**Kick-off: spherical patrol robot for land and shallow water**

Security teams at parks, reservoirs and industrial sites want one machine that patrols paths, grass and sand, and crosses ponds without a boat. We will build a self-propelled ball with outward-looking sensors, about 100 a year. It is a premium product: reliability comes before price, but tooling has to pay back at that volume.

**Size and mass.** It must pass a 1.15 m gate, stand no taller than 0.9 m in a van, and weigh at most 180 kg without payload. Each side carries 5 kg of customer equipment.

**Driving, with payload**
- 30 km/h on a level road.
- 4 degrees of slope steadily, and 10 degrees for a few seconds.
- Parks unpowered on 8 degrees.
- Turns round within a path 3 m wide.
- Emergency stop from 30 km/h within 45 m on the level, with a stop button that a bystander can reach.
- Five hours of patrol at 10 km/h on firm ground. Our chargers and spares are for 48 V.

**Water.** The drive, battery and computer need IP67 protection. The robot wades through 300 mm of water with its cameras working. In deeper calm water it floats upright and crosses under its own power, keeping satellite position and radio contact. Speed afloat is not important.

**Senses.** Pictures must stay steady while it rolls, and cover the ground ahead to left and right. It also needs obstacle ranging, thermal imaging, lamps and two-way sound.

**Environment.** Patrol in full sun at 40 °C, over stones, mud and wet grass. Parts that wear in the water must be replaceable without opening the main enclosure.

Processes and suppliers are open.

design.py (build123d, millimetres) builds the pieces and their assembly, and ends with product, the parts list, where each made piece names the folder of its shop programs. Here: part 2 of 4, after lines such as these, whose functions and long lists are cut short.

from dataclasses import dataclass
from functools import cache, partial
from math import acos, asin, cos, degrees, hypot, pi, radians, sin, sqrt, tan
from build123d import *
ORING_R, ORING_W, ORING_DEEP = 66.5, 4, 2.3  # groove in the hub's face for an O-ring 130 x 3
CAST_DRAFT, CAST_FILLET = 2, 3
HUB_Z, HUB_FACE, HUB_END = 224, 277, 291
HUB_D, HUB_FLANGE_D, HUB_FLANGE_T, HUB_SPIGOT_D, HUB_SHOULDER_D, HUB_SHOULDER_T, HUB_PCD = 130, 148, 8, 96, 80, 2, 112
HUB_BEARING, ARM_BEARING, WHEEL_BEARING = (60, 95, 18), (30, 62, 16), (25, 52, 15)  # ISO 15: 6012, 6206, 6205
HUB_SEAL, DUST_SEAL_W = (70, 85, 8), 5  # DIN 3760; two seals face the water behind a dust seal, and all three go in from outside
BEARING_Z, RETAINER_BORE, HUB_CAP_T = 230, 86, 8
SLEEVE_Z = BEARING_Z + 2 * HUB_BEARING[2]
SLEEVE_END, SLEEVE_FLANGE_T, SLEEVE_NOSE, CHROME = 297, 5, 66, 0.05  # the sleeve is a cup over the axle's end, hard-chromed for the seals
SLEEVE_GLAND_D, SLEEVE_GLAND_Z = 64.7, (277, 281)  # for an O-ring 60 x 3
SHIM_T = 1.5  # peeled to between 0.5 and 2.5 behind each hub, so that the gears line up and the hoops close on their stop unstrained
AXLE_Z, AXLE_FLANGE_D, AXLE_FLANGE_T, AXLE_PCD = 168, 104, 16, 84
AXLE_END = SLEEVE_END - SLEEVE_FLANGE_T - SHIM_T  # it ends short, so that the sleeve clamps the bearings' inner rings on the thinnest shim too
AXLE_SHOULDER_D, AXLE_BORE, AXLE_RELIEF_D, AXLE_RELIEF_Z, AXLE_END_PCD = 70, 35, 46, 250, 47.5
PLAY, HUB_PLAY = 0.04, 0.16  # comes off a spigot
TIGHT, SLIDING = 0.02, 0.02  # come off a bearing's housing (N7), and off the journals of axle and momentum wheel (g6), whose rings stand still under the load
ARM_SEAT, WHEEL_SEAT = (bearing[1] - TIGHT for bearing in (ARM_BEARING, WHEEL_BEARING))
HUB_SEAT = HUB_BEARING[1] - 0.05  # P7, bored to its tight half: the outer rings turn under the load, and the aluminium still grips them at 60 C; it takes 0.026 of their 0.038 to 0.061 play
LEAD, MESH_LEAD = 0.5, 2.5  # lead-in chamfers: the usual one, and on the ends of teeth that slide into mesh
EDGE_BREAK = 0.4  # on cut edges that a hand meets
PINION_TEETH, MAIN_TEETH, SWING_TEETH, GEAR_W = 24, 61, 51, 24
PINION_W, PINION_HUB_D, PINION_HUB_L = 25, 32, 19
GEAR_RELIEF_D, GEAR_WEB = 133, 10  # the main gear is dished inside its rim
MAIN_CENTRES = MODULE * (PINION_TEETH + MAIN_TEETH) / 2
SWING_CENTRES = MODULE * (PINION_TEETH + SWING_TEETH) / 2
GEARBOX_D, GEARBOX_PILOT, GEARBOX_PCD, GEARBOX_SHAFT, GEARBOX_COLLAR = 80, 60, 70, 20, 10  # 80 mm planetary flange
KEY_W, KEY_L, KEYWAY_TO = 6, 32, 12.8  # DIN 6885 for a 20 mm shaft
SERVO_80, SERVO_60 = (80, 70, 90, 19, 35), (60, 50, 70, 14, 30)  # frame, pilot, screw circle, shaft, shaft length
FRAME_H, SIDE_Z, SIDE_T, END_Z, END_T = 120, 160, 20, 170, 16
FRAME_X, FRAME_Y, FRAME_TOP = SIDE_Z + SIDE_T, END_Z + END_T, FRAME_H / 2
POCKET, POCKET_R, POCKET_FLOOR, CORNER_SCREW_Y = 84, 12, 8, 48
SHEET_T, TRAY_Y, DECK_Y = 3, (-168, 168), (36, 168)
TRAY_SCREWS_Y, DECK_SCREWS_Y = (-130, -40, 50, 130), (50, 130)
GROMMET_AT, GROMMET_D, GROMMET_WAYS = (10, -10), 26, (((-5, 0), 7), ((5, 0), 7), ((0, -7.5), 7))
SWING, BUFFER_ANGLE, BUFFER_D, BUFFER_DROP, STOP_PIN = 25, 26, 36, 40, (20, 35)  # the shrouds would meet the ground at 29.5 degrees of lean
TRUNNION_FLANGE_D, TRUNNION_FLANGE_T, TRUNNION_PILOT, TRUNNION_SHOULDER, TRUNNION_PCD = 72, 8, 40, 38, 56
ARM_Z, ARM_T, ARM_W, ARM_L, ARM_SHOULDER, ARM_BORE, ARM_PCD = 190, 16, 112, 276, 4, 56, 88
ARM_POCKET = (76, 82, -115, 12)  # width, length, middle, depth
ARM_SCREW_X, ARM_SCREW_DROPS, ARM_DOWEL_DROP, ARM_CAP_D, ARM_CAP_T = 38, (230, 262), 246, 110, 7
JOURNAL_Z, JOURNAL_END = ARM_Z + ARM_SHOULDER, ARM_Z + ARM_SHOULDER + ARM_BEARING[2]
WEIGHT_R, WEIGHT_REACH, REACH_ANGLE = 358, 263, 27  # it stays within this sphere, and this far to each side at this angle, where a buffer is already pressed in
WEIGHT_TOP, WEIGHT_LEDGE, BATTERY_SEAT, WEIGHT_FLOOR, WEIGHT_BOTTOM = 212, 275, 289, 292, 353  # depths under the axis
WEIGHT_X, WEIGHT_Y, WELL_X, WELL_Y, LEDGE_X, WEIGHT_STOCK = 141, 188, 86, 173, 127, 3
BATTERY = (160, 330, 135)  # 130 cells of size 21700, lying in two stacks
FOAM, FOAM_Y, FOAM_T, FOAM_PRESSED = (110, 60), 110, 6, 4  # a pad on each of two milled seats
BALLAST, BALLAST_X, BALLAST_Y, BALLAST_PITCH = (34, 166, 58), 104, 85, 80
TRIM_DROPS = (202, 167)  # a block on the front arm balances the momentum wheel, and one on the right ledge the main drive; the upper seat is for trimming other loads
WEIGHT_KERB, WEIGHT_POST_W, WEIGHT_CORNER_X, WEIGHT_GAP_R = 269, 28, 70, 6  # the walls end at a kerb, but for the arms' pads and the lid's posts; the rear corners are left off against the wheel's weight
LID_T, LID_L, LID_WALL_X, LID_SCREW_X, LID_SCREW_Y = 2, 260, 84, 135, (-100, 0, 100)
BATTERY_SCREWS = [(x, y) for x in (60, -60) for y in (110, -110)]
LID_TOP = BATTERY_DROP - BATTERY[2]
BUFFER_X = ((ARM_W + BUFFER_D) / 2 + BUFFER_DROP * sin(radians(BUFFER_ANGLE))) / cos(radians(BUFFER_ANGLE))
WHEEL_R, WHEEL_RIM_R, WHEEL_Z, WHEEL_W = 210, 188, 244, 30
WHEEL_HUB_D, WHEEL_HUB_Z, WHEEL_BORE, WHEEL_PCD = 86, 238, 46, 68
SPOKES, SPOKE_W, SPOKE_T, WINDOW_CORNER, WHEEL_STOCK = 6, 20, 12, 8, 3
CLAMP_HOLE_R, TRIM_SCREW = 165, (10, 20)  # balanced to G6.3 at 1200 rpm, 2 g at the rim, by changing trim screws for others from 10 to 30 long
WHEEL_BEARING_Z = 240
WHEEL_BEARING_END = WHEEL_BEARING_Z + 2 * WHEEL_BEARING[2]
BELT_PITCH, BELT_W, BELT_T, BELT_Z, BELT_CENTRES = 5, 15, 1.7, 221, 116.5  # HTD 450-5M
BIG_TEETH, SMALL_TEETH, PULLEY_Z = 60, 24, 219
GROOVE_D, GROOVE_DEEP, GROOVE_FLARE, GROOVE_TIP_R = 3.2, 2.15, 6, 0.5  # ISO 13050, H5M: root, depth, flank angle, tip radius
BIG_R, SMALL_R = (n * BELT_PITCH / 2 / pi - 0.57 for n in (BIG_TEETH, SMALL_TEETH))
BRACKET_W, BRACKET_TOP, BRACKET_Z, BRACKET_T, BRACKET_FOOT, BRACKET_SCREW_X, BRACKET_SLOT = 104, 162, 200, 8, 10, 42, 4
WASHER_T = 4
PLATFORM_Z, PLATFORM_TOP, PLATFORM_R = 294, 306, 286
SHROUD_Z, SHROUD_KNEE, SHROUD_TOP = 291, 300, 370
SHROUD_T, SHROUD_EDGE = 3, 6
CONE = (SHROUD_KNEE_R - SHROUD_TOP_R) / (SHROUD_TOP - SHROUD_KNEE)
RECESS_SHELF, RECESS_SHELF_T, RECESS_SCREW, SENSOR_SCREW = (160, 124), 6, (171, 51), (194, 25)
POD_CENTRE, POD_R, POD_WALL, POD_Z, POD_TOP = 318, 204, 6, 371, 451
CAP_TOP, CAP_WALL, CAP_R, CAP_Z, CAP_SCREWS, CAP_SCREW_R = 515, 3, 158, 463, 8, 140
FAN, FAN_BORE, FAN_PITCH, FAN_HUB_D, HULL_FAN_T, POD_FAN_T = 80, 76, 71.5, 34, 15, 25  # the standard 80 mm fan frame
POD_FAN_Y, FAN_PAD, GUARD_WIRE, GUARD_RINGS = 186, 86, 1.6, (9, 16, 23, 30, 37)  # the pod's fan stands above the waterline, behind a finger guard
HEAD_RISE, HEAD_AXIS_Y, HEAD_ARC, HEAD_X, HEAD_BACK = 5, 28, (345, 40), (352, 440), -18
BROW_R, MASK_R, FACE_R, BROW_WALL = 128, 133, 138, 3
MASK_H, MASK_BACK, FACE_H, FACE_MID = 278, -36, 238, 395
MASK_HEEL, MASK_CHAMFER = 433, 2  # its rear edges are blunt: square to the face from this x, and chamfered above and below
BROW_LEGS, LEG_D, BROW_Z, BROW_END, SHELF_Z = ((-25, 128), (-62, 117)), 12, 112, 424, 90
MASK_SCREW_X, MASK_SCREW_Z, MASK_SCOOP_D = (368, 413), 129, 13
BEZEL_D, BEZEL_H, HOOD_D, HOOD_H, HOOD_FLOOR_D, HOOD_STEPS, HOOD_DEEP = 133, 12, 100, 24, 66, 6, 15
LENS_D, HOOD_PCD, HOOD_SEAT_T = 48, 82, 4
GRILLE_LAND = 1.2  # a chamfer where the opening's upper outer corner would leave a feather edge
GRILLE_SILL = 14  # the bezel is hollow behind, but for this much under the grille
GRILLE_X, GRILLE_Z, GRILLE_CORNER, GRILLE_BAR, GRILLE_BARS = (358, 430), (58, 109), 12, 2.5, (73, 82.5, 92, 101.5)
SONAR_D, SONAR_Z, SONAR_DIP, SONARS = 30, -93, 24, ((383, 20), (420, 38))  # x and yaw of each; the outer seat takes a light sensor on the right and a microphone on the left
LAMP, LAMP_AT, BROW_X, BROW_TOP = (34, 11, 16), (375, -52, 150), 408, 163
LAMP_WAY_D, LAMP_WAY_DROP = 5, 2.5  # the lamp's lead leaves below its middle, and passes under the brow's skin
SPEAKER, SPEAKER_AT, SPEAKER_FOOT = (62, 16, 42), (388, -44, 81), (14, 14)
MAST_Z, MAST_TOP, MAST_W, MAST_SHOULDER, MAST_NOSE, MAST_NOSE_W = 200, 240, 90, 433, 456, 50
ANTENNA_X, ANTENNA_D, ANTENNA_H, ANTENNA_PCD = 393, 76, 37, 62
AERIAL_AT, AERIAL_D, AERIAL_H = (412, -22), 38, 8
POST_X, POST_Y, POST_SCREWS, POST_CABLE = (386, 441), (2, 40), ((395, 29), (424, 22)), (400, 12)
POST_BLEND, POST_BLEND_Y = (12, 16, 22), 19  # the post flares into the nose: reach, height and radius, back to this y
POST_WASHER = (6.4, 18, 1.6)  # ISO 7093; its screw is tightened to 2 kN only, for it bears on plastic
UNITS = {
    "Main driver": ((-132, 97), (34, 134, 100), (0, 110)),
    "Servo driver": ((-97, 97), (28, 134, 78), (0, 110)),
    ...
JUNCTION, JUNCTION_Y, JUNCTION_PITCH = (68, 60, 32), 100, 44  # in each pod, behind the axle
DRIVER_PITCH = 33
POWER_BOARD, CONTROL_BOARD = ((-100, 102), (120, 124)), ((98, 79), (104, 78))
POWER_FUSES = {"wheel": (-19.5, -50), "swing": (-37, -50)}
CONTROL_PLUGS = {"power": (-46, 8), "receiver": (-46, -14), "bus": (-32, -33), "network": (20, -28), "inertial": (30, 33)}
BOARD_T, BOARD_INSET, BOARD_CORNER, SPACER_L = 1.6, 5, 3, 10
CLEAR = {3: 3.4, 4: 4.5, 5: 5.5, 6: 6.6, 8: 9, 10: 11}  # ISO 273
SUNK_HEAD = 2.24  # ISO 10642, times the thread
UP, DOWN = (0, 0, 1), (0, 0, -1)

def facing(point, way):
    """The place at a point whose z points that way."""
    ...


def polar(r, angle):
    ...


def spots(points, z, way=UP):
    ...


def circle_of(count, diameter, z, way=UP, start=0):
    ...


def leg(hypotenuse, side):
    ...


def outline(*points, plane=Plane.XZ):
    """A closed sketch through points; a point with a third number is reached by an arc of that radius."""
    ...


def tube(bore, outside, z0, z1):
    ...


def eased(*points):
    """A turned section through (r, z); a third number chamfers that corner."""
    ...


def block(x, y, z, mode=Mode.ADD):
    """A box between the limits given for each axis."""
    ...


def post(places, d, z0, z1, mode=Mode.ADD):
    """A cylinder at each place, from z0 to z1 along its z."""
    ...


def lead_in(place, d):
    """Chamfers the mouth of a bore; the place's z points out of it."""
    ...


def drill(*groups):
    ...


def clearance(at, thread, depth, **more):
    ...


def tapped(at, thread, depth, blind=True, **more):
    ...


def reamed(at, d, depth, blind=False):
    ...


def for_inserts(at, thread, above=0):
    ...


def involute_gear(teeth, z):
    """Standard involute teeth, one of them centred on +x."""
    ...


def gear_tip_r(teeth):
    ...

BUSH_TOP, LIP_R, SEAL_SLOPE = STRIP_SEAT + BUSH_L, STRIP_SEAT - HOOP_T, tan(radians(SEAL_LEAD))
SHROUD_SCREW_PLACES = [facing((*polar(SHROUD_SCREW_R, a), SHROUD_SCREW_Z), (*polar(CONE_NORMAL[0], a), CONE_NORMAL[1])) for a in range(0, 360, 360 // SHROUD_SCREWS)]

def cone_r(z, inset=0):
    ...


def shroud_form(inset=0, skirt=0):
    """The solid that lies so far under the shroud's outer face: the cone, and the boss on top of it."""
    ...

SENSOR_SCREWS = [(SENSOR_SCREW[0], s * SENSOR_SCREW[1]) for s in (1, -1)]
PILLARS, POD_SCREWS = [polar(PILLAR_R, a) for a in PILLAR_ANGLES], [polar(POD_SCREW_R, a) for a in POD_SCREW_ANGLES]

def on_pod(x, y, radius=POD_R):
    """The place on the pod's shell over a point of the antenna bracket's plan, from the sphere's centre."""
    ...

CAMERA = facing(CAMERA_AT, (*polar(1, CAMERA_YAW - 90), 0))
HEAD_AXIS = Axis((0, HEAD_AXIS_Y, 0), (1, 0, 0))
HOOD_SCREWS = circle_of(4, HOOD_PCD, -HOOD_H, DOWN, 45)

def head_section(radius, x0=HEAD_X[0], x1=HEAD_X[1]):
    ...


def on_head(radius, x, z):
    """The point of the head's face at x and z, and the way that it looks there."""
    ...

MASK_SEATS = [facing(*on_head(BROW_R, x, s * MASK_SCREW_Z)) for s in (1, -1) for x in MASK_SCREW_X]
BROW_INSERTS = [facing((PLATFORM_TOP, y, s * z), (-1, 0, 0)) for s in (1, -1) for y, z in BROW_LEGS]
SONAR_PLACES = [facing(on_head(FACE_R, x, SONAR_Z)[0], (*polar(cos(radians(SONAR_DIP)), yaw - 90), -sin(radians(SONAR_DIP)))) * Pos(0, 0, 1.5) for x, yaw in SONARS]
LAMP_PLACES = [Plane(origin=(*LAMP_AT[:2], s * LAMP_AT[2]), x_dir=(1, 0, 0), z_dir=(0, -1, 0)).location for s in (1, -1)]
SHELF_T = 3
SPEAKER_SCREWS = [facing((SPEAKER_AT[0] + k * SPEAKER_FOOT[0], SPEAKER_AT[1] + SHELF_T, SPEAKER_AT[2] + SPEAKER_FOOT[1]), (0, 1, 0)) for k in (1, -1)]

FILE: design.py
@cache
def make_brow():
    """Stands on two legs, carries the mask's upper end and a lamp, and has a shelf for the loudspeaker."""
    x0, lamp = HEAD_X[0], LAMP_PLACES[0]
    with BuildPart() as brow:
        revolve(head_section(BROW_R, x0, BROW_END), HEAD_AXIS)
        revolve(head_section(BROW_R - BROW_WALL, x0 + SHELF_T, BROW_END + 1), HEAD_AXIS, mode=Mode.SUBTRACT)
        block((x0, BROW_END), (-POD_R, HEAD_BACK), (BROW_Z - 2, POD_R), Mode.INTERSECT)
        with BuildPart():
            block((x0, BROW_X), (SPEAKER_AT[1], SPEAKER_AT[1] + SHELF_T), (SHELF_Z, POD_R))
            post(MASK_SEATS[:2], 10, -10, 0)
            revolve(head_section(BROW_R - 1, x0, BROW_END), HEAD_AXIS, mode=Mode.INTERSECT)
        with BuildSketch(Plane.XZ.offset(-LAMP_AT[1])) as front:
            with Locations((x0, MASK_H / 2 + 1)):
                Rectangle(BROW_X - x0, BROW_TOP - MASK_H / 2 - 1, align=(Align.MIN, Align.MIN))
            fillet(front.vertices().group_by(Axis.X)[-1].sort_by(Axis.Y)[-1], 16)
        extrude(amount=-LAMP[2] - BROW_WALL)
        post(BROW_INSERTS[:2], LEG_D, 0, PLATFORM_TOP - x0 - 1)
        with BuildSketch(Plane(lamp).offset(-LAMP[2])):
            SlotOverall(LAMP[0] + 0.4, LAMP[1] + 0.4)
        extrude(amount=2 * LAMP[2], mode=Mode.SUBTRACT)
        post([Pos(0, 0, -LAMP_WAY_DROP) * lamp], LAMP_WAY_D, LAMP_AT[1] - HEAD_BACK - 1, 0, Mode.SUBTRACT)
        drill(for_inserts(BROW_INSERTS[:2], 4), for_inserts(MASK_SEATS[:2], 3, 1), clearance(SPEAKER_SCREWS, 3, SHELF_T))
    return brow.part


@cache
def make_mirrored_brow():
    with BuildPart() as brow:
        add(mirror(make_brow(), Plane.XY, mode=Mode.PRIVATE))
    return brow.part


def front_panel(x1, height, corner):
    with BuildSketch(Plane.XZ.offset(-MASK_BACK)) as sketch:
        with Locations(((HEAD_X[0] + x1) / 2, 0)):
            RectangleRounded(x1 - HEAD_X[0], height, corner)
    return sketch.sketch


def sensor_mask(bars_to, uprights):
    """The face plate of the right pod: grille above, camera bezel, seats for two round sensors below."""
    wide = HEAD_X[0] - 4, HEAD_X[1] + 4
    (gx0, gx1), (gz0, gz1) = GRILLE_X, GRILLE_Z
    heel = [on_head(r, HEAD_ARC[0] + (MASK_HEEL - HEAD_ARC[0]) * r / BROW_R, 0)[0][:2] for r in (BROW_R - 1, FACE_R + 1)]
    with BuildSketch(Plane.XZ) as opening:
        with Locations(((gx0 + gx1) / 2, (gz0 + gz1) / 2)):
            Rectangle(gx1 - gx0, gz1 - gz0)
        chamfer(opening.vertices(), GRILLE_CORNER)
    with BuildSketch(Plane.XZ) as slots:
        add(opening.sketch_local)
        with Locations(*[(bars_to, z) for z in GRILLE_BARS]):
            Rectangle(bars_to, GRILLE_BAR, align=(Align.MAX, Align.CENTER), mode=Mode.SUBTRACT)
        with Locations(*[(x, 0) for x in uprights]):
            Rectangle(GRILLE_BAR + 1, MASK_H, mode=Mode.SUBTRACT)
    with BuildPart() as mask:
        revolve(head_section(MASK_R, *wide), HEAD_AXIS)
        extrude(front_panel(HEAD_X[1] - 6, MASK_H, 14), POD_R, mode=Mode.INTERSECT)
        with BuildPart() as face:
            revolve(head_section(FACE_R, *wide), HEAD_AXIS)
            extrude(front_panel(HEAD_X[1] - 2, FACE_H, 26), POD_R, mode=Mode.INTERSECT)
            extrude(opening.sketch, POD_R, mode=Mode.SUBTRACT)
            corner = on_head(FACE_R, gx1 - GRILLE_CORNER / 2, gz1 - GRILLE_CORNER / 2)[0]
            chamfer(face.edges().sort_by_distance(corner)[0], GRILLE_LAND)
        extrude(slots.sketch, POD_R, mode=Mode.SUBTRACT)
        revolve(outline(*heel, *[(x, 0) for x, y in reversed(heel)], plane=Plane.XY), HEAD_AXIS, mode=Mode.SUBTRACT)
        with BuildPart():
            with BuildPart(mode=Mode.PRIVATE) as bezel:
                revolve(outline((0, -HOOD_H), (BEZEL_D / 2, -HOOD_H), (BEZEL_D / 2, -BEZEL_H), (HOOD_D / 2 + 2, 0), (0, 0)), Axis.Z)
            add(CAMERA * bezel.part)
            block(wide, (-POD_R, 0), (-POD_R, POD_R), Mode.INTERSECT)
        revolve(head_section(BROW_R, wide[0] - 1, wide[1] + 1), HEAD_AXIS, mode=Mode.SUBTRACT)
        back = mask.faces(Select.LAST).sort_by(SortBy.AREA)[-1]
        chamfer(back.edges().filter_by(lambda edge: abs(edge.center().Z) > MASK_H / 2 - 5), MASK_CHAMFER)
        with BuildPart(mode=Mode.PRIVATE) as relief:
            revolve(outline((HOOD_D / 2 + 3, -2 * HOOD_H), (BEZEL_D / 2 - 3, -2 * HOOD_H), (BEZEL_D / 2 - 3, -BEZEL_H - 2), (HOOD_D / 2 + 3, -5)), Axis.Z)
        with BuildPart(mode=Mode.SUBTRACT):
            add(CAMERA * relief.part)
            block((0, CAP_TOP), (-POD_R, 0), (gz0 - GRILLE_SILL, POD_R), Mode.SUBTRACT)
        post([CAMERA], HOOD_D + 6, -HOOD_H - HOOD_SEAT_T, -1)
        post(SONAR_PLACES, SONAR_D + 6, -13, 0)
        post([CAMERA], HOOD_D + 0.5, -HOOD_H, 10, Mode.SUBTRACT)
        post([CAMERA], HOOD_D - 4, -HOOD_H - HOOD_SEAT_T - 20, -HOOD_H - HOOD_SEAT_T, Mode.SUBTRACT)
        post([CAMERA], LENS_D + 1, -HOOD_H - HOOD_SEAT_T, 0, Mode.SUBTRACT)
        post(SONAR_PLACES, SONAR_D + 0.3, -20, 0, Mode.SUBTRACT)
        post(SONAR_PLACES, SONAR_D + 3, -1.5, 8, Mode.SUBTRACT)
        drill(clearance([CAMERA * at * Pos(0, 0, HOOD_SEAT_T) for at in HOOD_SCREWS], 3, HOOD_SEAT_T),
              clearance([at * Pos(0, 0, 12) for at in MASK_SEATS], 3, 13, counterbore=(MASK_SCOOP_D, 9)))
    return mask.part


@cache
def make_right_mask():
    return sensor_mask(400, (387, 399))


@cache
def make_left_mask():
    with BuildPart() as mask:
        add(mirror(sensor_mask(HEAD_X[1], (FACE_MID,)), Plane.YZ, mode=Mode.PRIVATE))
    return mask.part


HOOD_STEP = ((HOOD_D - 4 - HOOD_FLOOR_D) / 2 / HOOD_STEPS, HOOD_DEEP / (HOOD_STEPS + 1.5))
HOOD_RIDGES = [(HOOD_D / 2 - 2 - k * HOOD_STEP[0], -k * HOOD_STEP[1], EDGE_BREAK) for k in range(HOOD_STEPS + 1)]
HOOD_INSIDE = [corner for ridge, below in zip(HOOD_RIDGES, HOOD_RIDGES[1:]) for corner in ((ridge[0], below[1]), below)]
HOOD_SECTION = eased((LENS_D / 2 + 0.25, -HOOD_H, LEAD), (HOOD_D / 2, -HOOD_H, LEAD), (HOOD_D / 2, 0, LEAD), HOOD_RIDGES[0], *HOOD_INSIDE,
                     (HOOD_FLOOR_D / 2, -HOOD_DEEP), (LENS_D / 2 + 0.25, -HOOD_DEEP, LEAD))
HOOD_HOLES = [tapped(HOOD_SCREWS, 3, 8)]


@cache
def make_lens_hood():
    with BuildPart() as hood:
        revolve(outline(*HOOD_SECTION), Axis.Z)
        drill(*HOOD_HOLES)
    return hood.part


ANTENNA_SCREWS = [(ANTENNA_X + x, y) for x, y in (polar(ANTENNA_PCD / 2, a) for a in (0, 120, 240))]
ANTENNA_GRIP, MAST_WELL_D, MAST_WALL = 8, 46, 3
POST_INSERTS = [on_pod(*p, POD_R + 0.1) * Rot(180, 0, 0) for p in POST_SCREWS]
POST_WASHER_SEAT = POD_R + 0.1 - leg(POD_R - POD_WALL, POST_WASHER[1] / 2)
AERIAL_INSERT = spots([AERIAL_AT], MAST_Z, DOWN)
ON_SHROUD = Plane.YZ.location


@cache
def make_right_bracket():
    with BuildPart() as bracket:
        with BuildSketch(Plane.XY.offset(MAST_Z)) as plan:
            with Locations((MAST_SHOULDER, 0)):
                RectangleRounded(140, MAST_W, 20, align=(Align.MAX, Align.CENTER))
            with Locations((MAST_NOSE, 0)):
                RectangleRounded(60, MAST_NOSE_W, 15, align=(Align.MAX, Align.CENTER))
            fillet(plan.vertices().filter_by(lambda v: abs(v.X - MAST_SHOULDER) < 0.1 and abs(abs(v.Y) - MAST_NOSE_W / 2) < 0.1), 4)
        extrude(amount=MAST_TOP - MAST_Z)
        fillet(bracket.edges().group_by(Axis.Z)[-1] + bracket.edges().group_by(Axis.Z)[0], 2)
        with BuildPart(mode=Mode.SUBTRACT):
            extrude(Pos(0, 0, MAST_Z + MAST_WALL) * offset(plan.sketch_local, -MAST_WALL, mode=Mode.PRIVATE), MAST_TOP - MAST_Z - 2 * MAST_WALL, dir=UP)
            add(ON_SHROUD * shroud_form(-1 - MAST_WALL), mode=Mode.SUBTRACT)
            post(spots(ANTENNA_SCREWS, 0), 13, MAST_Z, MAST_TOP, Mode.SUBTRACT)
            post(AERIAL_INSERT, 14, -12, 0, Mode.SUBTRACT)
        with BuildSketch(Plane.XY.offset(MAST_Z + MAST_WALL)):
            with Locations((sum(POST_X) / 2, sum(POST_Y) / 2)):
                RectangleRounded(POST_X[1] - POST_X[0], POST_Y[1] - POST_Y[0], 8)
        extrude(amount=-60)
        (reach, height, radius), x = POST_BLEND, POST_X[1]
        blend = outline((x - 8, MAST_Z - 50), (x, MAST_Z - 50), (x, MAST_Z - height), (x + reach, MAST_Z, radius), (x + reach, MAST_Z + 2), (x - 8, MAST_Z + 2))
        extrude(Pos(0, POST_Y[0], 0) * blend, POST_BLEND_Y - POST_Y[0], dir=(0, 1, 0))
        with Locations((POD_CENTRE, 0, 0)):
            Sphere(POD_R + 0.1, rotation=(0, 90, 90), mode=Mode.SUBTRACT)
        add(ON_SHROUD * shroud_form(-1), mode=Mode.SUBTRACT)
        post(spots([(ANTENNA_X, 0)], MAST_TOP), MAST_WELL_D, -MAST_WALL - 1, 0, Mode.SUBTRACT)
        post([on_pod(*POST_CABLE)], 10, -1, 24, Mode.SUBTRACT)
        post(AERIAL_INSERT, 4, -13, 0, Mode.SUBTRACT)
        drill(for_inserts(POST_INSERTS, 6, 1), for_inserts(AERIAL_INSERT, 6),
              clearance(spots(ANTENNA_SCREWS, MAST_Z, DOWN), 4, MAST_TOP - MAST_Z, counterbore=(8, MAST_TOP - MAST_Z - ANTENNA_GRIP), above=60))
    return bracket.part


@cache
def make_left_bracket():
    with BuildPart() as bracket:
        add(mirror(make_right_bracket(), Plane.YZ, mode=Mode.PRIVATE))
    return bracket.part


# ---- Hubs and axles
def turned(section, *holes):
    with BuildPart() as piece:
        revolve(outline(*section), Axis.Z)
        drill(*holes)
    return piece.part


SEAL_Z = SLEEVE_Z + HUB_SHOULDER_T
DUST_SEAL_Z = SEAL_Z + 2 * HUB_SEAL[2]
SEAL_END = DUST_SEAL_Z + DUST_SEAL_W

HUB_SECTION = eased(
    (HUB_SEAT / 2, HUB_Z, LEAD), (HUB_D / 2, HUB_Z, LEAD), (HUB_D / 2, HUB_FACE - HUB_FLANGE_T), (HUB_FLANGE_D / 2, HUB_FACE - HUB_FLANGE_T, LEAD),
    (HUB_FLANGE_D / 2, HUB_FACE, LEAD), ((HUB_SPIGOT_D - HUB_PLAY) / 2, HUB_FACE), ((HUB_SPIGOT_D - HUB_PLAY) / 2, HUB_END, 1),
    (HUB_SEAL[1] / 2 + (HUB_END - SEAL_END) * SEAL_SLOPE, HUB_END), (HUB_SEAL[1] / 2, SEAL_END), (HUB_SEAL[1] / 2, SEAL_Z),
    (HUB_SHOULDER_D / 2, SEAL_Z), (HUB_SHOULDER_D / 2, SLEEVE_Z, LEAD), (HUB_SEAT / 2, SLEEVE_Z))
HUB_HOLES = [tapped(circle_of(6, HUB_PCD, HUB_Z, DOWN), 8, 18), tapped(circle_of(8, HUB_PCD, HUB_FACE), 8, 19)]


@cache
def make_hub():
    with BuildPart() as hub:
        add(turned(HUB_SECTION, *HUB_HOLES))
        revolve(tube(2 * ORING_R - ORING_W, 2 * ORING_R + ORING_W, HUB_FACE - ORING_DEEP, HUB_FACE), Axis.Z, mode=Mode.SUBTRACT)
    return hub.part


def retainer_section(radius, thickness, play, lead=LEAD, relief=None):
    """A ring on the hub's inner face, whose spigot holds the bearings' outer rings."""
    spigot_r = (HUB_SEAT - play) / 2
    mouth = relief or [(RETAINER_BORE / 2, HUB_Z - thickness, LEAD)]
    return eased(*mouth, (radius, HUB_Z - thickness, lead), (radius, HUB_Z, LEAD), (spigot_r, HUB_Z),
                 (spigot_r, BEARING_Z, LEAD), (RETAINER_BORE / 2, BEARING_Z, LEAD))


HUB_CAP_SECTION = retainer_section(HUB_D / 2, HUB_CAP_T, HUB_PLAY)
HUB_CAP_HOLES = [clearance(circle_of(6, HUB_PCD, HUB_Z - HUB_CAP_T, DOWN), 8, HUB_CAP_T)]
MAIN_GEAR_RELIEF = [(RETAINER_BORE / 2, HUB_Z - GEAR_WEB, LEAD), (GEAR_RELIEF_D / 2, HUB_Z - GEAR_WEB, 1), (GEAR_RELIEF_D / 2, HUB_Z - GEAR_W, LEAD)]
MAIN_GEAR_SECTION = retainer_section(gear_tip_r(MAIN_TEETH), GEAR_W, PLAY, MESH_LEAD, MAIN_GEAR_RELIEF)
MAIN_GEAR_HOLES = [clearance(circle_of(6, HUB_PCD, HUB_Z - GEAR_WEB, DOWN), 8, GEAR_WEB, countersink=8 * SUNK_HEAD)]


@cache
def make_hub_cap():
    return turned(HUB_CAP_SECTION, *HUB_CAP_HOLES)


def geared(section, teeth, holes=()):
    z0, z1 = min(z for r, z in section), max(z for r, z in section)
    with BuildPart() as gear:
        extrude(involute_gear(teeth, z0), z1 - z0, dir=UP)
        revolve(outline(*[(r + 0.01 * (r == gear_tip_r(teeth)), z) for r, z in section]), Axis.Z, mode=Mode.INTERSECT)
        drill(*holes)
    return gear.part


@cache
def make_main_gear():
    return geared(MAIN_GEAR_SECTION, MAIN_TEETH, MAIN_GEAR_HOLES)


PINION_L = PINION_HUB_L + PINION_W
PINION_SECTION = eased((GEARBOX_SHAFT / 2, 0, LEAD), (PINION_HUB_D / 2, 0, LEAD), (PINION_HUB_D / 2, PINION_HUB_L), (gear_tip_r(PINION_TEETH), PINION_HUB_L, LEAD),
                       (gear_tip_r(PINION_TEETH), PINION_L, MESH_LEAD), (GEARBOX_SHAFT / 2, PINION_L, LEAD))


@cache
def make_pinion():
    with BuildPart() as pinion:
        add(geared(PINION_SECTION, PINION_TEETH))
        block((0, KEYWAY_TO), (-KEY_W / 2, KEY_W / 2), (0, PINION_L), Mode.SUBTRACT)
    return pinion.part


AXLE_D, AXLE_FLANGE_END, SHIM_Z, AXLE_LEAD = HUB_BEARING[0], FRAME_X + AXLE_FLANGE_T, BEARING_Z - SHIM_T, 3
AXLE_SECTION = eased(
    (AXLE_RELIEF_D / 2, AXLE_Z, 1), ((AXLE_D - PLAY) / 2, AXLE_Z, 1), ((AXLE_D - PLAY) / 2, FRAME_X), (AXLE_FLANGE_D / 2, FRAME_X, LEAD),
    (AXLE_FLANGE_D / 2, AXLE_FLANGE_END, LEAD), (AXLE_SHOULDER_D / 2, AXLE_FLANGE_END), (AXLE_SHOULDER_D / 2, SHIM_Z, LEAD), ((AXLE_D - SLIDING) / 2, SHIM_Z),
    ((AXLE_D - SLIDING) / 2, AXLE_END - AXLE_LEAD), ((AXLE_D - SLIDING) / 2 - AXLE_LEAD * SEAL_SLOPE, AXLE_END),
    (AXLE_BORE / 2, AXLE_END, 1), (AXLE_BORE / 2, AXLE_RELIEF_Z + (AXLE_RELIEF_D - AXLE_BORE) / 2), (AXLE_RELIEF_D / 2, AXLE_RELIEF_Z))
AXLE_DOWEL, POD_DOWEL = (0, AXLE_PCD / 2), (0, AXLE_END_PCD / 2)
AXLE_HOLES = [tapped(circle_of(6, AXLE_PCD, FRAME_X, DOWN), 8, AXLE_FLANGE_T, blind=False), reamed(spots([AXLE_DOWEL], FRAME_X, DOWN), 6, AXLE_FLANGE_T),
              tapped(circle_of(6, AXLE_END_PCD, AXLE_END), 6, 17), reamed(spots([POD_DOWEL], AXLE_END), 5, 9, blind=True), tapped(circle_of(3, AXLE_END_PCD, AXLE_END, start=30), 4, 12)]
SLEEVE_BORE, SLEEVE_D = AXLE_D + PLAY, HUB_SEAL[0] - 2 * CHROME
SLEEVE_TRACK = [(SLEEVE_NOSE / 2, SLEEVE_Z), (SLEEVE_D / 2, SLEEVE_Z + (SLEEVE_D - SLEEVE_NOSE) / 2 / SEAL_SLOPE)]
SLEEVE_SECTION = eased(
    (SLEEVE_BORE / 2, SLEEVE_Z, LEAD), *SLEEVE_TRACK, (SLEEVE_D / 2, SLEEVE_END, LEAD), (AXLE_BORE / 2, SLEEVE_END, LEAD), (AXLE_BORE / 2, SLEEVE_END - SLEEVE_FLANGE_T),
    (SLEEVE_BORE / 2, SLEEVE_END - SLEEVE_FLANGE_T))
SLEEVE_HOLES = [  # three screws of its own keep the hull shut while the pod is off
    clearance(circle_of(3, AXLE_END_PCD, SLEEVE_END, start=30), 4, SLEEVE_FLANGE_T, countersink=4 * SUNK_HEAD + 0.4),
    clearance(circle_of(6, AXLE_END_PCD, SLEEVE_END), 6, SLEEVE_FLANGE_T), clearance(spots([POD_DOWEL], SLEEVE_END), 5, SLEEVE_FLANGE_T)]


@cache
def make_axle():
    return turned(AXLE_SECTION, *AXLE_HOLES)


@cache
def make_seal_sleeve():
    with BuildPart() as sleeve:
        add(turned(SLEEVE_SECTION, *SLEEVE_HOLES))
        post([Pos()], SLEEVE_GLAND_D, *SLEEVE_GLAND_Z, Mode.SUBTRACT)
    return sleeve.part


# ---- Frame. Each plate has z outward from the centre and y up; its pockets open inward.
def plate_pockets(centres):
    with BuildSketch() as sketch:
        with Locations((centres, 0), (-centres, 0)):
            RectangleRounded(POCKET, POCKET, POCKET_R)
    return sketch.sketch


def gearbox_holes(x, face):
    return clearance([Pos(x, 0, 0) * at for at in circle_of(4, GEARBOX_PCD, face, start=45)], 6, POCKET_FLOOR, countersink=6 * SUNK_HEAD)


def fan_screws(x, y, z):
    return spots([(x + i * FAN_PITCH / 2, y + j * FAN_PITCH / 2) for i in (1, -1) for j in (1, -1)], z)


SIDE_MID = SIDE_Z + SIDE_T / 2
CORNER_SCREWS = [(x, y) for x in (SIDE_MID, -SIDE_MID) for y in (CORNER_SCREW_Y, -CORNER_SCREW_Y)]
CORNER_DOWELS = [(SIDE_MID, 0), (-SIDE_MID, 0)]


def side_face_holes(side):
    holes = [clearance(circle_of(6, AXLE_PCD, SIDE_Z, DOWN), 8, SIDE_T), reamed(spots([AXLE_DOWEL], SIDE_Z, DOWN), 6, SIDE_T)]
    return holes + [gearbox_holes(MAIN_CENTRES, FRAME_X)] * (side < 0)


def hull_fan_holes(x):
    return tapped(fan_screws(x, 0, FRAME_X), 4, POCKET_FLOOR, blind=False)


def side_edge_holes(side):
    """side: 1 for the right plate, whose x points to the rear, and -1 for the left."""
    ends = lambda ys: [facing((s * END_Z, y, SIDE_MID), (s, 0, 0)) for s in (1, -1) for y in ys]
    edge = lambda ys, s: [facing((side * y, s * FRAME_TOP, SIDE_MID), (0, s, 0)) for y in ys]
    return [tapped(ends((CORNER_SCREW_Y, -CORNER_SCREW_Y)), 8, 17), reamed(ends((0,)), 6, 11, blind=True), tapped(edge(TRAY_SCREWS_Y, -1) + edge(DECK_SCREWS_Y, 1), 5, 11)]


def frame_plate(length, z0, z1, centres, bores, holes, fan_x=None):
    with BuildPart() as plate:
        block((-length / 2, length / 2), (-FRAME_TOP, FRAME_TOP), (z0, z1))
        if centres:
            extrude(Pos(0, 0, z0) * plate_pockets(centres), z1 - z0 - POCKET_FLOOR, dir=UP, mode=Mode.SUBTRACT)
        for x, d in bores:
            post([Pos(x, 0, 0)], d, z0, z1, Mode.SUBTRACT)
            lead_in(facing((x, 0, z1 - POCKET_FLOOR if x else z0), DOWN), d)
            lead_in(Pos(x, 0, z1), d)
        if fan_x:
            post([Pos(fan_x, 0, 0)], FAN_BORE, z0, z1, Mode.SUBTRACT)
            drill(hull_fan_holes(fan_x))
        drill(*holes)
    return plate.part


RIGHT_BORES, LEFT_BORES = [(0, AXLE_D)], [(0, AXLE_D), (MAIN_CENTRES, GEARBOX_PILOT)]
RIGHT_FAN_X, LEFT_FAN_X = MAIN_CENTRES, -MAIN_CENTRES  # over the rear pockets, beside the drivers and the computer
REAR_BORES, FRONT_BORES = [(0, TRUNNION_PILOT)], [(0, TRUNNION_PILOT), (SWING_CENTRES, GEARBOX_PILOT)]
END_HOLES = [clearance(spots(CORNER_SCREWS, END_Z, DOWN), 8, END_T), reamed(spots(CORNER_DOWELS, END_Z, DOWN), 6, END_T),
             tapped(circle_of(4, TRUNNION_PCD, END_Z, DOWN, 45), 6, END_T, blind=False)]
FRONT_HOLES = END_HOLES + [gearbox_holes(SWING_CENTRES, FRAME_Y)]
BUFFERS = [(BUFFER_X, -BUFFER_DROP), (-BUFFER_X, -BUFFER_DROP)]
REAR_HOLES = END_HOLES + [reamed(spots(BUFFERS, END_Z, DOWN), STOP_PIN[0], END_T)]
BRACKET_SCREWS = [facing((s * BRACKET_SCREW_X, FRAME_TOP, END_Z + END_T / 2), (0, 1, 0)) for s in (1, -1)]
REAR_EDGE_HOLES = [tapped(BRACKET_SCREWS, 6, 13)]


@cache
def make_right_plate():
    return frame_plate(2 * END_Z, SIDE_Z, FRAME_X, MAIN_CENTRES, RIGHT_BORES, side_face_holes(1) + side_edge_holes(1), RIGHT_FAN_X)


@cache
def make_left_plate():
    return frame_plate(2 * END_Z, SIDE_Z, FRAME_X, MAIN_CENTRES, LEFT_BORES, side_face_holes(-1) + side_edge_holes(-1), LEFT_FAN_X)


@cache
def make_front_plate():
    return frame_plate(2 * FRAME_X, END_Z, FRAME_Y, SWING_CENTRES, FRONT_BORES, FRONT_HOLES)


@cache
def make_rear_plate():
    return frame_plate(2 * FRAME_X, END_Z, FRAME_Y, None, REAR_BORES, REAR_HOLES + REAR_EDGE_HOLES)


def unit_screws(name):
    (x, y), size, (dx, dy) = UNITS[name]
    return [(x + s * dx / 2, y + s * dy / 2) for s in (1, -1)]


def board_screws(board):
    (x, y), (w, h) = board
    return [(x + i * (w / 2 - BOARD_INSET), y + j * (h / 2 - BOARD_INSET)) for i in (1, -1) for j in (1, -1)]


TRAY_UNITS, DECK_UNITS = list(UNITS)[:7], list(UNITS)[7:9]
TRAY_UNIT_SCREWS = [p for name in TRAY_UNITS for p in unit_screws(name)] + [(x + DRIVER_PITCH, y) for x, y in unit_screws("Servo driver")]
DECK_UNIT_SCREWS = [p for name in DECK_UNITS for p in unit_screws(name)]
TRAY_SCREWS, DECK_SCREWS = ([(s * SIDE_MID, y) for s in (1, -1) for y in ys] for ys in (TRAY_SCREWS_Y, DECK_SCREWS_Y))
SPACER_HOLES = [reamed(spots(board_screws(POWER_BOARD) + board_screws(CONTROL_BOARD), SHEET_T), 4.2, SHEET_T)]


def sheet_outline(x, y, holes, corner=6):
    with BuildSketch() as sketch:
        with Locations((0, sum(y) / 2)):
            RectangleRounded(2 * x, y[1] - y[0], corner)
        for points, d in holes:
            with Locations(*points):
                Circle(d / 2, mode=Mode.SUBTRACT)
    return sketch.sketch


def tray_outline():
    return sheet_outline(FRAME_X, TRAY_Y, [(TRAY_SCREWS, CLEAR[5]), (TRAY_UNIT_SCREWS, CLEAR[4]), ([GROMMET_AT], GROMMET_D)])


def deck_outline():
    return sheet_outline(FRAME_X, DECK_Y, [(DECK_SCREWS, CLEAR[5]), (DECK_UNIT_SCREWS + unit_screws("Mobile modem"), CLEAR[4])])


@cache
def make_tray():
    with BuildPart() as tray:
        extrude(tray_outline(), SHEET_T)
    return tray.part


@cache
def make_deck():
    with BuildPart() as deck:
        extrude(deck_outline(), SHEET_T)
        drill(*SPACER_HOLES)
    return deck.part


def bare_board(board, pegs, peg_d):
    with BuildPart() as piece:
        with BuildSketch():
            RectangleRounded(*board[1], BOARD_CORNER)
            for points, d in ((board_screws(((0, 0), board[1])), 3.2), (pegs, peg_d)):
                with Locations(*points):
                    Circle(d / 2, mode=Mode.SUBTRACT)
        extrude(amount=BOARD_T)
    return piece.part


@cache
def make_power_board():
    return bare_board(POWER_BOARD, POWER_FUSES.values(), 2.4)  # the fuse holders' pegs


@cache
def make_controller_board():
    x, y = CONTROL_PLUGS["network"]
    return bare_board(CONTROL_BOARD, [(x + s * 5.7, y + 0.25) for s in (1, -1)], 3.2)  # the RJ45 socket's pegs


# ---- Pendulum
TRUNNION_Z, SHORT = END_Z - TRUNNION_FLANGE_T, 0.2  # a shaft ends short of what its end screw clamps
WHEEL_JOURNAL_D, WHEEL_JOURNAL_END = WHEEL_BEARING[0] - SLIDING, WHEEL_BEARING_END - 1  # its screw clamps three bearings and the spacer, at their narrowest too


def trunnion_section(*end):
    pilot_r = (TRUNNION_PILOT - PLAY) / 2
    return eased((0, TRUNNION_Z), (TRUNNION_FLANGE_D / 2, TRUNNION_Z, LEAD), (TRUNNION_FLANGE_D / 2, END_Z, LEAD), (pilot_r, END_Z), (pilot_r, FRAME_Y - 1),
                 (TRUNNION_SHOULDER / 2, FRAME_Y + 1), (TRUNNION_SHOULDER / 2, JOURNAL_Z, LEAD), (ARM_BEARING[0] / 2, JOURNAL_Z), (ARM_BEARING[0] / 2, JOURNAL_END - SHORT, LEAD), *end)


FRONT_TRUNNION_SECTION = trunnion_section((0, JOURNAL_END - SHORT))
REAR_TRUNNION_SECTION = trunnion_section((WHEEL_JOURNAL_D / 2, JOURNAL_END - SHORT), (WHEEL_JOURNAL_D / 2, WHEEL_JOURNAL_END, LEAD), (0, WHEEL_JOURNAL_END))
TRUNNION_SCREWS = circle_of(4, TRUNNION_PCD, TRUNNION_Z, DOWN, 45)
FRONT_TRUNNION_HOLES, REAR_TRUNNION_HOLES = ([clearance(TRUNNION_SCREWS, 6, TRUNNION_FLANGE_T), tapped(spots([(0, 0)], end), 8, 19)] for end in (JOURNAL_END - SHORT, WHEEL_JOURNAL_END))


@cache
def make_front_trunnion():
    return turned(FRONT_TRUNNION_SECTION, *FRONT_TRUNNION_HOLES)


@cache
def make_rear_trunnion():
    return turned(REAR_TRUNNION_SECTION, *REAR_TRUNNION_HOLES)


def washer_section(d, thread):
    return eased((CLEAR[thread] / 2, 0), (d / 2, 0, LEAD), (d / 2, WASHER_T, LEAD), (CLEAR[thread] / 2, WASHER_T))


TRUNNION_WASHER_SECTION, WHEEL_WASHER_SECTION, PINION_WASHER_SECTION = washer_section(TRUNNION_SHOULDER, 8), washer_section(33, 8), washer_section(PINION_HUB_D, 6)
SPACER_SECTION = eased((WHEEL_BEARING[0] / 2 + 0.05, JOURNAL_END, LEAD), (TRUNNION_SHOULDER / 2, JOURNAL_END, LEAD), (TRUNNION_SHOULDER / 2, JOURNAL_END + 6, LEAD),
                       (16.5, JOURNAL_END + 6), (16.5, WHEEL_BEARING_Z, LEAD), (WHEEL_BEARING[0] / 2 + 0.05, WHEEL_BEARING_Z, LEAD))


@cache
def make_trunnion_washer():
    return turned(TRUNNION_WASHER_SECTION)


@cache
def make_wheel_washer():
    return turned(WHEEL_WASHER_SECTION)


@cache
def make_pinion_washer():
    return turned(PINION_WASHER_SECTION)


@cache
def make_wheel_spacer():
    return turned(SPACER_SECTION)


ARM_FACE = ARM_Z + ARM_T
ARM_SCREWS = [(s * ARM_SCREW_X, -drop) for s in (1, -1) for drop in ARM_SCREW_DROPS]
ARM_HOLES = [tapped(circle_of(6, ARM_PCD, ARM_FACE), 8, ARM_T, blind=False), clearance(spots(ARM_SCREWS, ARM_FACE), 10, ARM_T), reamed(spots([(0, -ARM_DOWEL_DROP)], ARM_FACE), 8, ARM_T),
             tapped(spots([(s * BALLAST_PITCH / 2, -drop) for drop in TRIM_DROPS for s in (1, -1)], ARM_FACE), 8, ARM_T, blind=False)]


def arm_outline():
    with BuildSketch() as sketch:
        Rectangle(ARM_W, ARM_L, align=(Align.CENTER, Align.MAX))
        fillet(sketch.vertices().group_by(Axis.Y)[0], 10)
        Circle(ARM_W / 2)
    return sketch.sketch


def arm_pocket():
    with BuildSketch() as sketch:
        with Locations((0, ARM_POCKET[2])):
            RectangleRounded(*ARM_POCKET[:2], POCKET_R)
    return sketch.sketch


@cache
def make_pendulum_arm():
    with BuildPart() as arm:
        extrude(Pos(0, 0, ARM_Z) * arm_outline(), ARM_T, dir=UP)
        extrude(Pos(0, 0, ARM_FACE) * arm_pocket(), ARM_POCKET[3], dir=DOWN, mode=Mode.SUBTRACT)
        post([Pos()], ARM_BORE, ARM_Z, ARM_FACE, Mode.SUBTRACT)
        post([Pos()], ARM_SEAT, JOURNAL_Z, ARM_FACE, Mode.SUBTRACT)
        lead_in(Pos(0, 0, ARM_FACE), ARM_SEAT)
        drill(*ARM_HOLES)
    return arm.part


def arm_ring_section(radius, thickness):
    """A ring on the arm, centred by the bearing's outer ring, which it holds."""
    return eased((ARM_BEARING[1] / 2, ARM_FACE, LEAD), (radius, ARM_FACE, LEAD), (radius, ARM_FACE + thickness, LEAD), (ARM_BORE / 2, ARM_FACE + thickness, LEAD),
                 (ARM_BORE / 2, JOURNAL_END), (ARM_BEARING[1] / 2, JOURNAL_END))


ARM_CAP_SECTION, SWING_GEAR_SECTION = arm_ring_section(ARM_CAP_D / 2, ARM_CAP_T), arm_ring_section(gear_tip_r(SWING_TEETH), GEAR_W)
GEAR_COUNTERBORE = (14, 9)
ARM_CAP_HOLES = [clearance(circle_of(6, ARM_PCD, ARM_FACE + ARM_CAP_T), 8, ARM_CAP_T, countersink=8 * SUNK_HEAD)]
SWING_GEAR_HOLES = [clearance(circle_of(6, ARM_PCD, ARM_FACE + GEAR_W), 8, GEAR_W, counterbore=GEAR_COUNTERBORE)]


@cache
def make_arm_cap():
    return turned(ARM_CAP_SECTION, *ARM_CAP_HOLES)


@cache
def make_swing_gear():
    return geared(SWING_GEAR_SECTION, SWING_TEETH, SWING_GEAR_HOLES)


BALLAST_SCREWS = [(i * BALLAST_X, k * BALLAST_PITCH / 2 - BALLAST_Y) for i in (1, -1) for k in (1, -1)]  # the left ledge is for trimming other loads
LID_SCREWS = [(s * LID_SCREW_X, y) for s in (1, -1) for y in LID_SCREW_Y]
WEIGHT_PAD_W, WEIGHT_PAD_DROP = ARM_W + 8, leg(WEIGHT_R, ARM_Z)  # the pads run out into the dome, which feeds them as they freeze
FOAM_AT = [(0, s * FOAM_Y) for s in (1, -1)]


def weight_ends(points):
    return [facing((x, s * ARM_Z, z), (0, s, 0)) for s in (1, -1) for x, z in points]


WEIGHT_HOLES = [tapped(spots(BALLAST_SCREWS, -WEIGHT_LEDGE), 8, 15), tapped(spots(LID_SCREWS, -WEIGHT_TOP), 5, 10),
                tapped(weight_ends(ARM_SCREWS), 10, ARM_Z - WELL_Y, blind=False), reamed(weight_ends([(0, -ARM_DOWEL_DROP)]), 8, ARM_Z - WELL_Y)]

DRAIN_HOLES = clearance(circle_of(4, WELL_X, -WEIGHT_FLOOR), 8, WEIGHT_BOTTOM - WEIGHT_FLOOR)


@cache
def weight_tub():
    """A steel tub for battery and ballast, with stock on its rim, on the battery's seats and on the pads that the arms bolt to."""
    lean, top, knee = tan(radians(CAST_DRAFT)), WEIGHT_TOP - WEIGHT_STOCK, WEIGHT_KERB
    reach = (WEIGHT_REACH - WEIGHT_BOTTOM * sin(radians(REACH_ANGLE))) / cos(radians(REACH_ANGLE))
    half = [(WEIGHT_X, -top), (WEIGHT_X - (knee - top) * lean, -knee), (reach, -WEIGHT_BOTTOM)]
    with BuildPart() as tub:
        extrude(outline(*half, *[(-x, z) for x, z in reversed(half)]), ARM_Z, both=True)
        with BuildSketch(Plane.XY.offset(-top)):
            RectangleRounded(2 * WEIGHT_X + 2, 2 * WEIGHT_Y, 24)
        extrude(amount=top - WEIGHT_BOTTOM, taper=CAST_DRAFT, mode=Mode.INTERSECT)
        with BuildSketch(Plane.XY.offset(-top)):
            Rectangle(WEIGHT_PAD_W, 2 * (ARM_Z + WEIGHT_STOCK + 2))
        extrude(amount=top - WEIGHT_BOTTOM, taper=CAST_DRAFT)
        flanks = tub.edges().filter_by(lambda edge: WELL_X / 2 < abs(edge.center().X) < WEIGHT_PAD_W / 2 and WELL_Y < abs(edge.center().Y) < WEIGHT_Y and edge.length > WEIGHT_PAD_W)
        fillet(flanks, CAST_FILLET)
        Sphere(WEIGHT_R, mode=Mode.INTERSECT)
        for x, depth, corner in ((LEDGE_X, WEIGHT_LEDGE, 6), (WELL_X, WEIGHT_FLOOR, 5)):
            with BuildSketch(Plane.XY.offset(-depth)):
                RectangleRounded(2 * x, 2 * (WELL_Y + (WEIGHT_FLOOR - depth) * lean), corner)
            well = extrude(amount=depth - top, taper=-CAST_DRAFT, mode=Mode.PRIVATE)
            add(well.solid().fillet(CAST_FILLET, well.edges().group_by(Axis.Z)[0]), mode=Mode.SUBTRACT)
        with BuildSketch(Plane.XY.offset(-WEIGHT_FLOOR)):
            with Locations(*FOAM_AT):
                RectangleRounded(FOAM[0] + 6, FOAM[1] + 6, 9)
        extrude(amount=WEIGHT_FLOOR - BATTERY_SEAT + WEIGHT_STOCK, taper=30)
        floor = tub.faces().filter_by(Plane.XY).filter_by_position(Axis.Z, -WEIGHT_FLOOR - 0.1, -WEIGHT_FLOOR + 0.1)[0]
        fillet([edge for foot in floor.inner_wires() for edge in foot.edges()], CAST_FILLET)
    return tub.part


@cache
def weight_gaps():
    """What the core takes of the tub: the walls between the posts and at the front corners, and the rear corners right through."""
    posts, far = [(y - WEIGHT_POST_W / 2, y + WEIGHT_POST_W / 2) for y in LID_SCREW_Y], WEIGHT_Y + 2 * POCKET_R
    spans = [(WELL_X, before[1], after[0], WEIGHT_KERB) for before, after in zip(posts, posts[1:])]
    corners = [(WEIGHT_CORNER_X, -far, posts[0][0], WEIGHT_KERB), (WEIGHT_CORNER_X, posts[-1][1], far, WEIGHT_BOTTOM)]
    with BuildPart() as gaps:
        for x, y0, y1, depth in spans + corners:
            with BuildSketch(Plane.XY.offset(-depth)):
                with Locations(*[(s * (x + far) / 2, (y0 + y1) / 2) for s in (1, -1)]):
                    RectangleRounded(far - x, y1 - y0, POCKET_R)
            extrude(amount=depth - WEIGHT_TOP + WEIGHT_STOCK, taper=-CAST_DRAFT)
        fillet(gaps.edges().filter_by_position(Axis.Z, -WEIGHT_KERB - 0.1, -WEIGHT_KERB + 0.1), WEIGHT_GAP_R)
    return gaps.part


@cache
def weight_casting():
    with BuildPart() as cradle:
        add(weight_tub())
        add(weight_gaps(), mode=Mode.SUBTRACT)
    return cradle.part


@cache
def make_weight_body():
    with BuildPart() as tub:
        add(weight_casting())
        block((-WEIGHT_R, WEIGHT_R), (-ARM_Z, ARM_Z), (-WEIGHT_TOP, -WEIGHT_R), Mode.INTERSECT)
        block((-BATTERY[0] / 2, BATTERY[0] / 2), (-BATTERY[1] / 2, BATTERY[1] / 2), (-BATTERY_SEAT, -WEIGHT_LEDGE), Mode.SUBTRACT)
        drill(*WEIGHT_HOLES, DRAIN_HOLES)
    return tub.part


LID_X = WEIGHT_X


@cache
def make_battery_lid():
    """A hat section; z = 0 is the underside of its crown."""
    drop = WEIGHT_TOP - LID_TOP
    with BuildPart() as lid:
        with BuildSketch(Plane.XZ) as section:
            half = [(LID_WALL_X, 0), (LID_WALL_X, -drop), (LID_X, -drop), (LID_X, LID_T - drop), (LID_WALL_X + LID_T, LID_T - drop), (LID_WALL_X + LID_T, LID_T)]
            Polygon(*half, *[(-x, z) for x, z in reversed(half)], align=None)
            for radius, corners in ((LID_T, (half[0], half[4])), (2 * LID_T, (half[1], half[5]))):
                fillet(section.vertices().filter_by(lambda v: any(hypot(abs(v.X) - x, v.Y - z) < 0.01 for x, z in corners)), radius)
        extrude(amount=LID_L / 2, both=True)
        drill(clearance(spots(LID_SCREWS, LID_T - drop) + spots(BATTERY_SCREWS, LID_T), 5, LID_T))
    return lid.part


def pad_outline():
    return sheet_outline(FOAM[0] / 2, (-FOAM[1] / 2, FOAM[1] / 2), [], 8)


@cache
def make_battery_pad():
    with BuildPart() as pad:
        extrude(pad_outline(), FOAM_T)
    return pad.part


# ---- Momentum wheel
WHEEL_FACE, WHEEL_MID = WHEEL_Z + WHEEL_W, WHEEL_Z + WHEEL_W / 2
WHEEL_HOLES = [tapped(circle_of(6, WHEEL_PCD, WHEEL_HUB_Z, DOWN), 5, 11)]
TRIM_HOLES = tapped(circle_of(SPOKES, WHEEL_RIM_R + WHEEL_R, WHEEL_FACE, start=180 / SPOKES), TRIM_SCREW[0], WHEEL_W, blind=False)
CLAMP_HOLES = clearance(circle_of(SPOKES, 2 * CLAMP_HOLE_R, WHEEL_MID + SPOKE_T / 2), 6, SPOKE_T)  # they hold it down while its rim is faced
SPOKE_ROOT = (WHEEL_MID - SPOKE_T / 2 - CAST_FILLET, WHEEL_MID + SPOKE_T / 2 + CAST_FILLET)  # the rim is bored from each side as far as the spokes' fillets


def wheel_windows(stock=0):
    with BuildSketch() as windows:
        Circle(WHEEL_RIM_R - stock)
        Circle(WHEEL_HUB_D / 2 + CAST_FILLET + 0.5 + stock, mode=Mode.SUBTRACT)
        for k in range(SPOKES // 2):
            Rectangle(2 * WHEEL_R, SPOKE_W + 2 * stock, rotation=360 * k / SPOKES, mode=Mode.SUBTRACT)
        fillet(windows.vertices(), WINDOW_CORNER)
    return windows.sketch

@cache
def wheel_casting():
    """A spoked steel ring, parted in its middle plane, with stock all over the rim, round the windows and on the hub's faces."""
    lean, hub_r, rim_r, tread_r = tan(radians(CAST_DRAFT)), WHEEL_HUB_D / 2, WHEEL_RIM_R - WHEEL_STOCK - 0.5, WHEEL_R + WHEEL_STOCK
    foot, back, face, web = WHEEL_HUB_Z - WHEEL_STOCK, WHEEL_Z - WHEEL_STOCK, WHEEL_FACE + WHEEL_STOCK, (WHEEL_MID - SPOKE_T / 2, WHEEL_MID + SPOKE_T / 2)
    hub, rim = (lambda z: (hub_r - abs(z - WHEEL_MID) * lean, z)), (lambda z: (rim_r + abs(z - WHEEL_MID) * lean, z))
    with BuildPart() as wheel:
        with BuildSketch(Plane.XZ) as section:
            Polygon((0, foot), hub(foot), hub(web[0]), rim(web[0]), rim(back), (tread_r, back), (tread_r + (face - WHEEL_MID) * lean, WHEEL_MID), (tread_r, face),
                    rim(face), rim(web[1]), hub(web[1]), hub(face), (0, face), align=None)
            fillet(section.vertices().filter_by(lambda v: abs(abs(v.Y - WHEEL_MID) - SPOKE_T / 2) < 0.01), CAST_FILLET)
        revolve(axis=Axis.Z)
        extrude(Pos(0, 0, WHEEL_MID) * wheel_windows(WHEEL_STOCK + 1), SPOKE_T, both=True, taper=-CAST_DRAFT, mode=Mode.SUBTRACT)
    return wheel.part


@cache
def make_momentum_wheel():
    bored_r = WHEEL_RIM_R - 4 * WHEEL_STOCK
    with BuildPart() as wheel:
        add(wheel_casting())
        revolve(outline((0, WHEEL_HUB_Z), (bored_r, WHEEL_HUB_Z), (bored_r, SPOKE_ROOT[0]), (WHEEL_RIM_R, SPOKE_ROOT[0]), (WHEEL_RIM_R, WHEEL_Z), (WHEEL_R, WHEEL_Z), (WHEEL_R, WHEEL_FACE),
                        (WHEEL_RIM_R, WHEEL_FACE), (WHEEL_RIM_R, SPOKE_ROOT[1]), (bored_r, SPOKE_ROOT[1]), (bored_r, WHEEL_FACE), (0, WHEEL_FACE)), Axis.Z, mode=Mode.INTERSECT)
        extrude(Pos(0, 0, WHEEL_Z) * wheel_windows(), WHEEL_W, dir=UP, mode=Mode.SUBTRACT)
        post([Pos()], WHEEL_BORE, WHEEL_HUB_Z, WHEEL_FACE, Mode.SUBTRACT)
        post([Pos()], WHEEL_SEAT, WHEEL_HUB_Z, WHEEL_BEARING_END, Mode.SUBTRACT)
        lead_in(facing((0, 0, WHEEL_HUB_Z), DOWN), WHEEL_SEAT)
        drill(*WHEEL_HOLES, TRIM_HOLES, CLAMP_HOLES)
    return wheel.part


def pulley_section(radius):
    spigot_r = (WHEEL_SEAT - PLAY) / 2
    return eased((WHEEL_BORE / 2, PULLEY_Z, LEAD), (radius, PULLEY_Z), (radius, WHEEL_HUB_Z), (spigot_r, WHEEL_HUB_Z), (spigot_r, WHEEL_BEARING_Z, 0.3), (WHEEL_BORE / 2, WHEEL_BEARING_Z, 0.3))


PULLEY_W = WHEEL_HUB_Z - PULLEY_Z
PULLEY_HOLES = [clearance(circle_of(6, WHEEL_PCD, PULLEY_Z, DOWN), 5, PULLEY_W, counterbore=(10, 7))]


def groove_centre(radius):
    return radius - GROOVE_DEEP + GROOVE_D / 2


@cache
def pulley_outline(teeth, radius):
    """One groove lies on +x."""
    across, along = polar(GROOVE_D / 2, GROOVE_FLARE)
    x, reach = groove_centre(radius) - along, 2
    mouth = across + reach * tan(radians(GROOVE_FLARE))
    groove = outline((x, across), (x, -across, -GROOVE_D / 2), (x + reach, -mouth), (x + reach, mouth), plane=Plane.XY)
    with BuildSketch() as sketch:
        Circle(radius)
        with PolarLocations(0, teeth):
            add(groove, mode=Mode.SUBTRACT)
        fillet(sketch.vertices().filter_by(lambda v: hypot(v.X, v.Y) > radius - 0.01), GROOVE_TIP_R)
    return sketch.sketch


@cache
def make_wheel_pulley():
    with BuildPart() as pulley:
        revolve(outline(*pulley_section(BIG_R + 1)), Axis.Z)
        extrude(Pos(0, 0, PULLEY_Z) * pulley_outline(BIG_TEETH, BIG_R), WHEEL_BEARING_Z - PULLEY_Z, dir=UP, mode=Mode.INTERSECT)
        drill(*PULLEY_HOLES)
    return pulley.part


WHEEL_MOTOR_SCREWS = [(x, BELT_CENTRES + y) for x, y in (polar(SERVO_60[2] / 2, a) for a in range(0, 360, 90))]  # the motor stands on a corner, so that the belt hides no screw
BRACKET_HOLES = [clearance([at * Pos(0, 0, BRACKET_FOOT) for at in BRACKET_SCREWS], 6, BRACKET_FOOT)]


def bracket_slots():
    """The motor slides up in these to tension the belt."""
    with BuildSketch() as sketch:
        with Locations((0, BELT_CENTRES)):
            SlotCenterToCenter(BRACKET_SLOT, SERVO_60[1] + 0.2, rotation=90)
        with Locations(*WHEEL_MOTOR_SCREWS):
            SlotCenterToCenter(BRACKET_SLOT, CLEAR[5], rotation=90)
    return sketch.sketch


@cache
def make_motor_bracket():
    x = (-BRACKET_W / 2, BRACKET_W / 2)
    with BuildPart() as bracket:
        block(x, (FRAME_TOP, BRACKET_TOP), (BRACKET_Z, BRACKET_Z + BRACKET_T))
        block(x, (FRAME_TOP, FRAME_TOP + BRACKET_FOOT), (END_Z, BRACKET_Z))
        extrude(Pos(0, 0, BRACKET_Z) * bracket_slots(), BRACKET_T, dir=UP, mode=Mode.SUBTRACT)
        drill(*BRACKET_HOLES)
    return bracket.part


# ---- Pod platform; alike front and rear, so that it serves both pods
PLATFORM_T, PLATFORM_RECESS = PLATFORM_TOP - PLATFORM_Z, HUB_SEAL[0] + PLAY
PLATFORM_SECTION = [(0, PLATFORM_Z), (PLATFORM_R, PLATFORM_Z), (PLATFORM_R, SHROUD_KNEE + (cone_r(SHROUD_KNEE, SHROUD_T) - PLATFORM_R) / CONE), (cone_r(PLATFORM_TOP, SHROUD_T), PLATFORM_TOP), (0, PLATFORM_TOP)]
BROW_SCREWS = [(s * y, k * z + HEAD_RISE) for s in (1, -1) for k in (1, -1) for y, z in BROW_LEGS]
JUNCTION_SCREWS = [(JUNCTION_Y + s * JUNCTION_PITCH / 2, 0) for s in (1, -1)]
POCKET_SCREWS = [(i * RECESS_SCREW[0], j * RECESS_SCREW[1]) for i in (1, -1) for j in (1, -1)]


def both_ways(points):
    return [(s * x, y) for s in (1, -1) for x, y in points]


def flush(points, thread):
    """Countersunk from the side that the turning flange passes."""
    return clearance(spots(points, PLATFORM_Z, DOWN), thread, PLATFORM_T, countersink=thread * SUNK_HEAD)


PLATFORM_HOLES = [
    clearance(circle_of(6, AXLE_END_PCD, PLATFORM_TOP), 6, PLATFORM_T), reamed(spots([POD_DOWEL], PLATFORM_TOP), 5, PLATFORM_T),
    flush(BROW_SCREWS + POCKET_SCREWS + both_ways(JUNCTION_SCREWS), 4), flush(both_ways(SENSOR_SCREWS), 3), flush(both_ways(PILLARS), 8),
    tapped(fan_screws(0, POD_FAN_Y, PLATFORM_TOP), 4, PLATFORM_T, blind=False),
]
PLATFORM_RIM_HOLES = [tapped([at * Pos(0, 0, -SHROUD_T) for at in SHROUD_SCREW_PLACES], 3, 13, blind=False, above=0.3)]
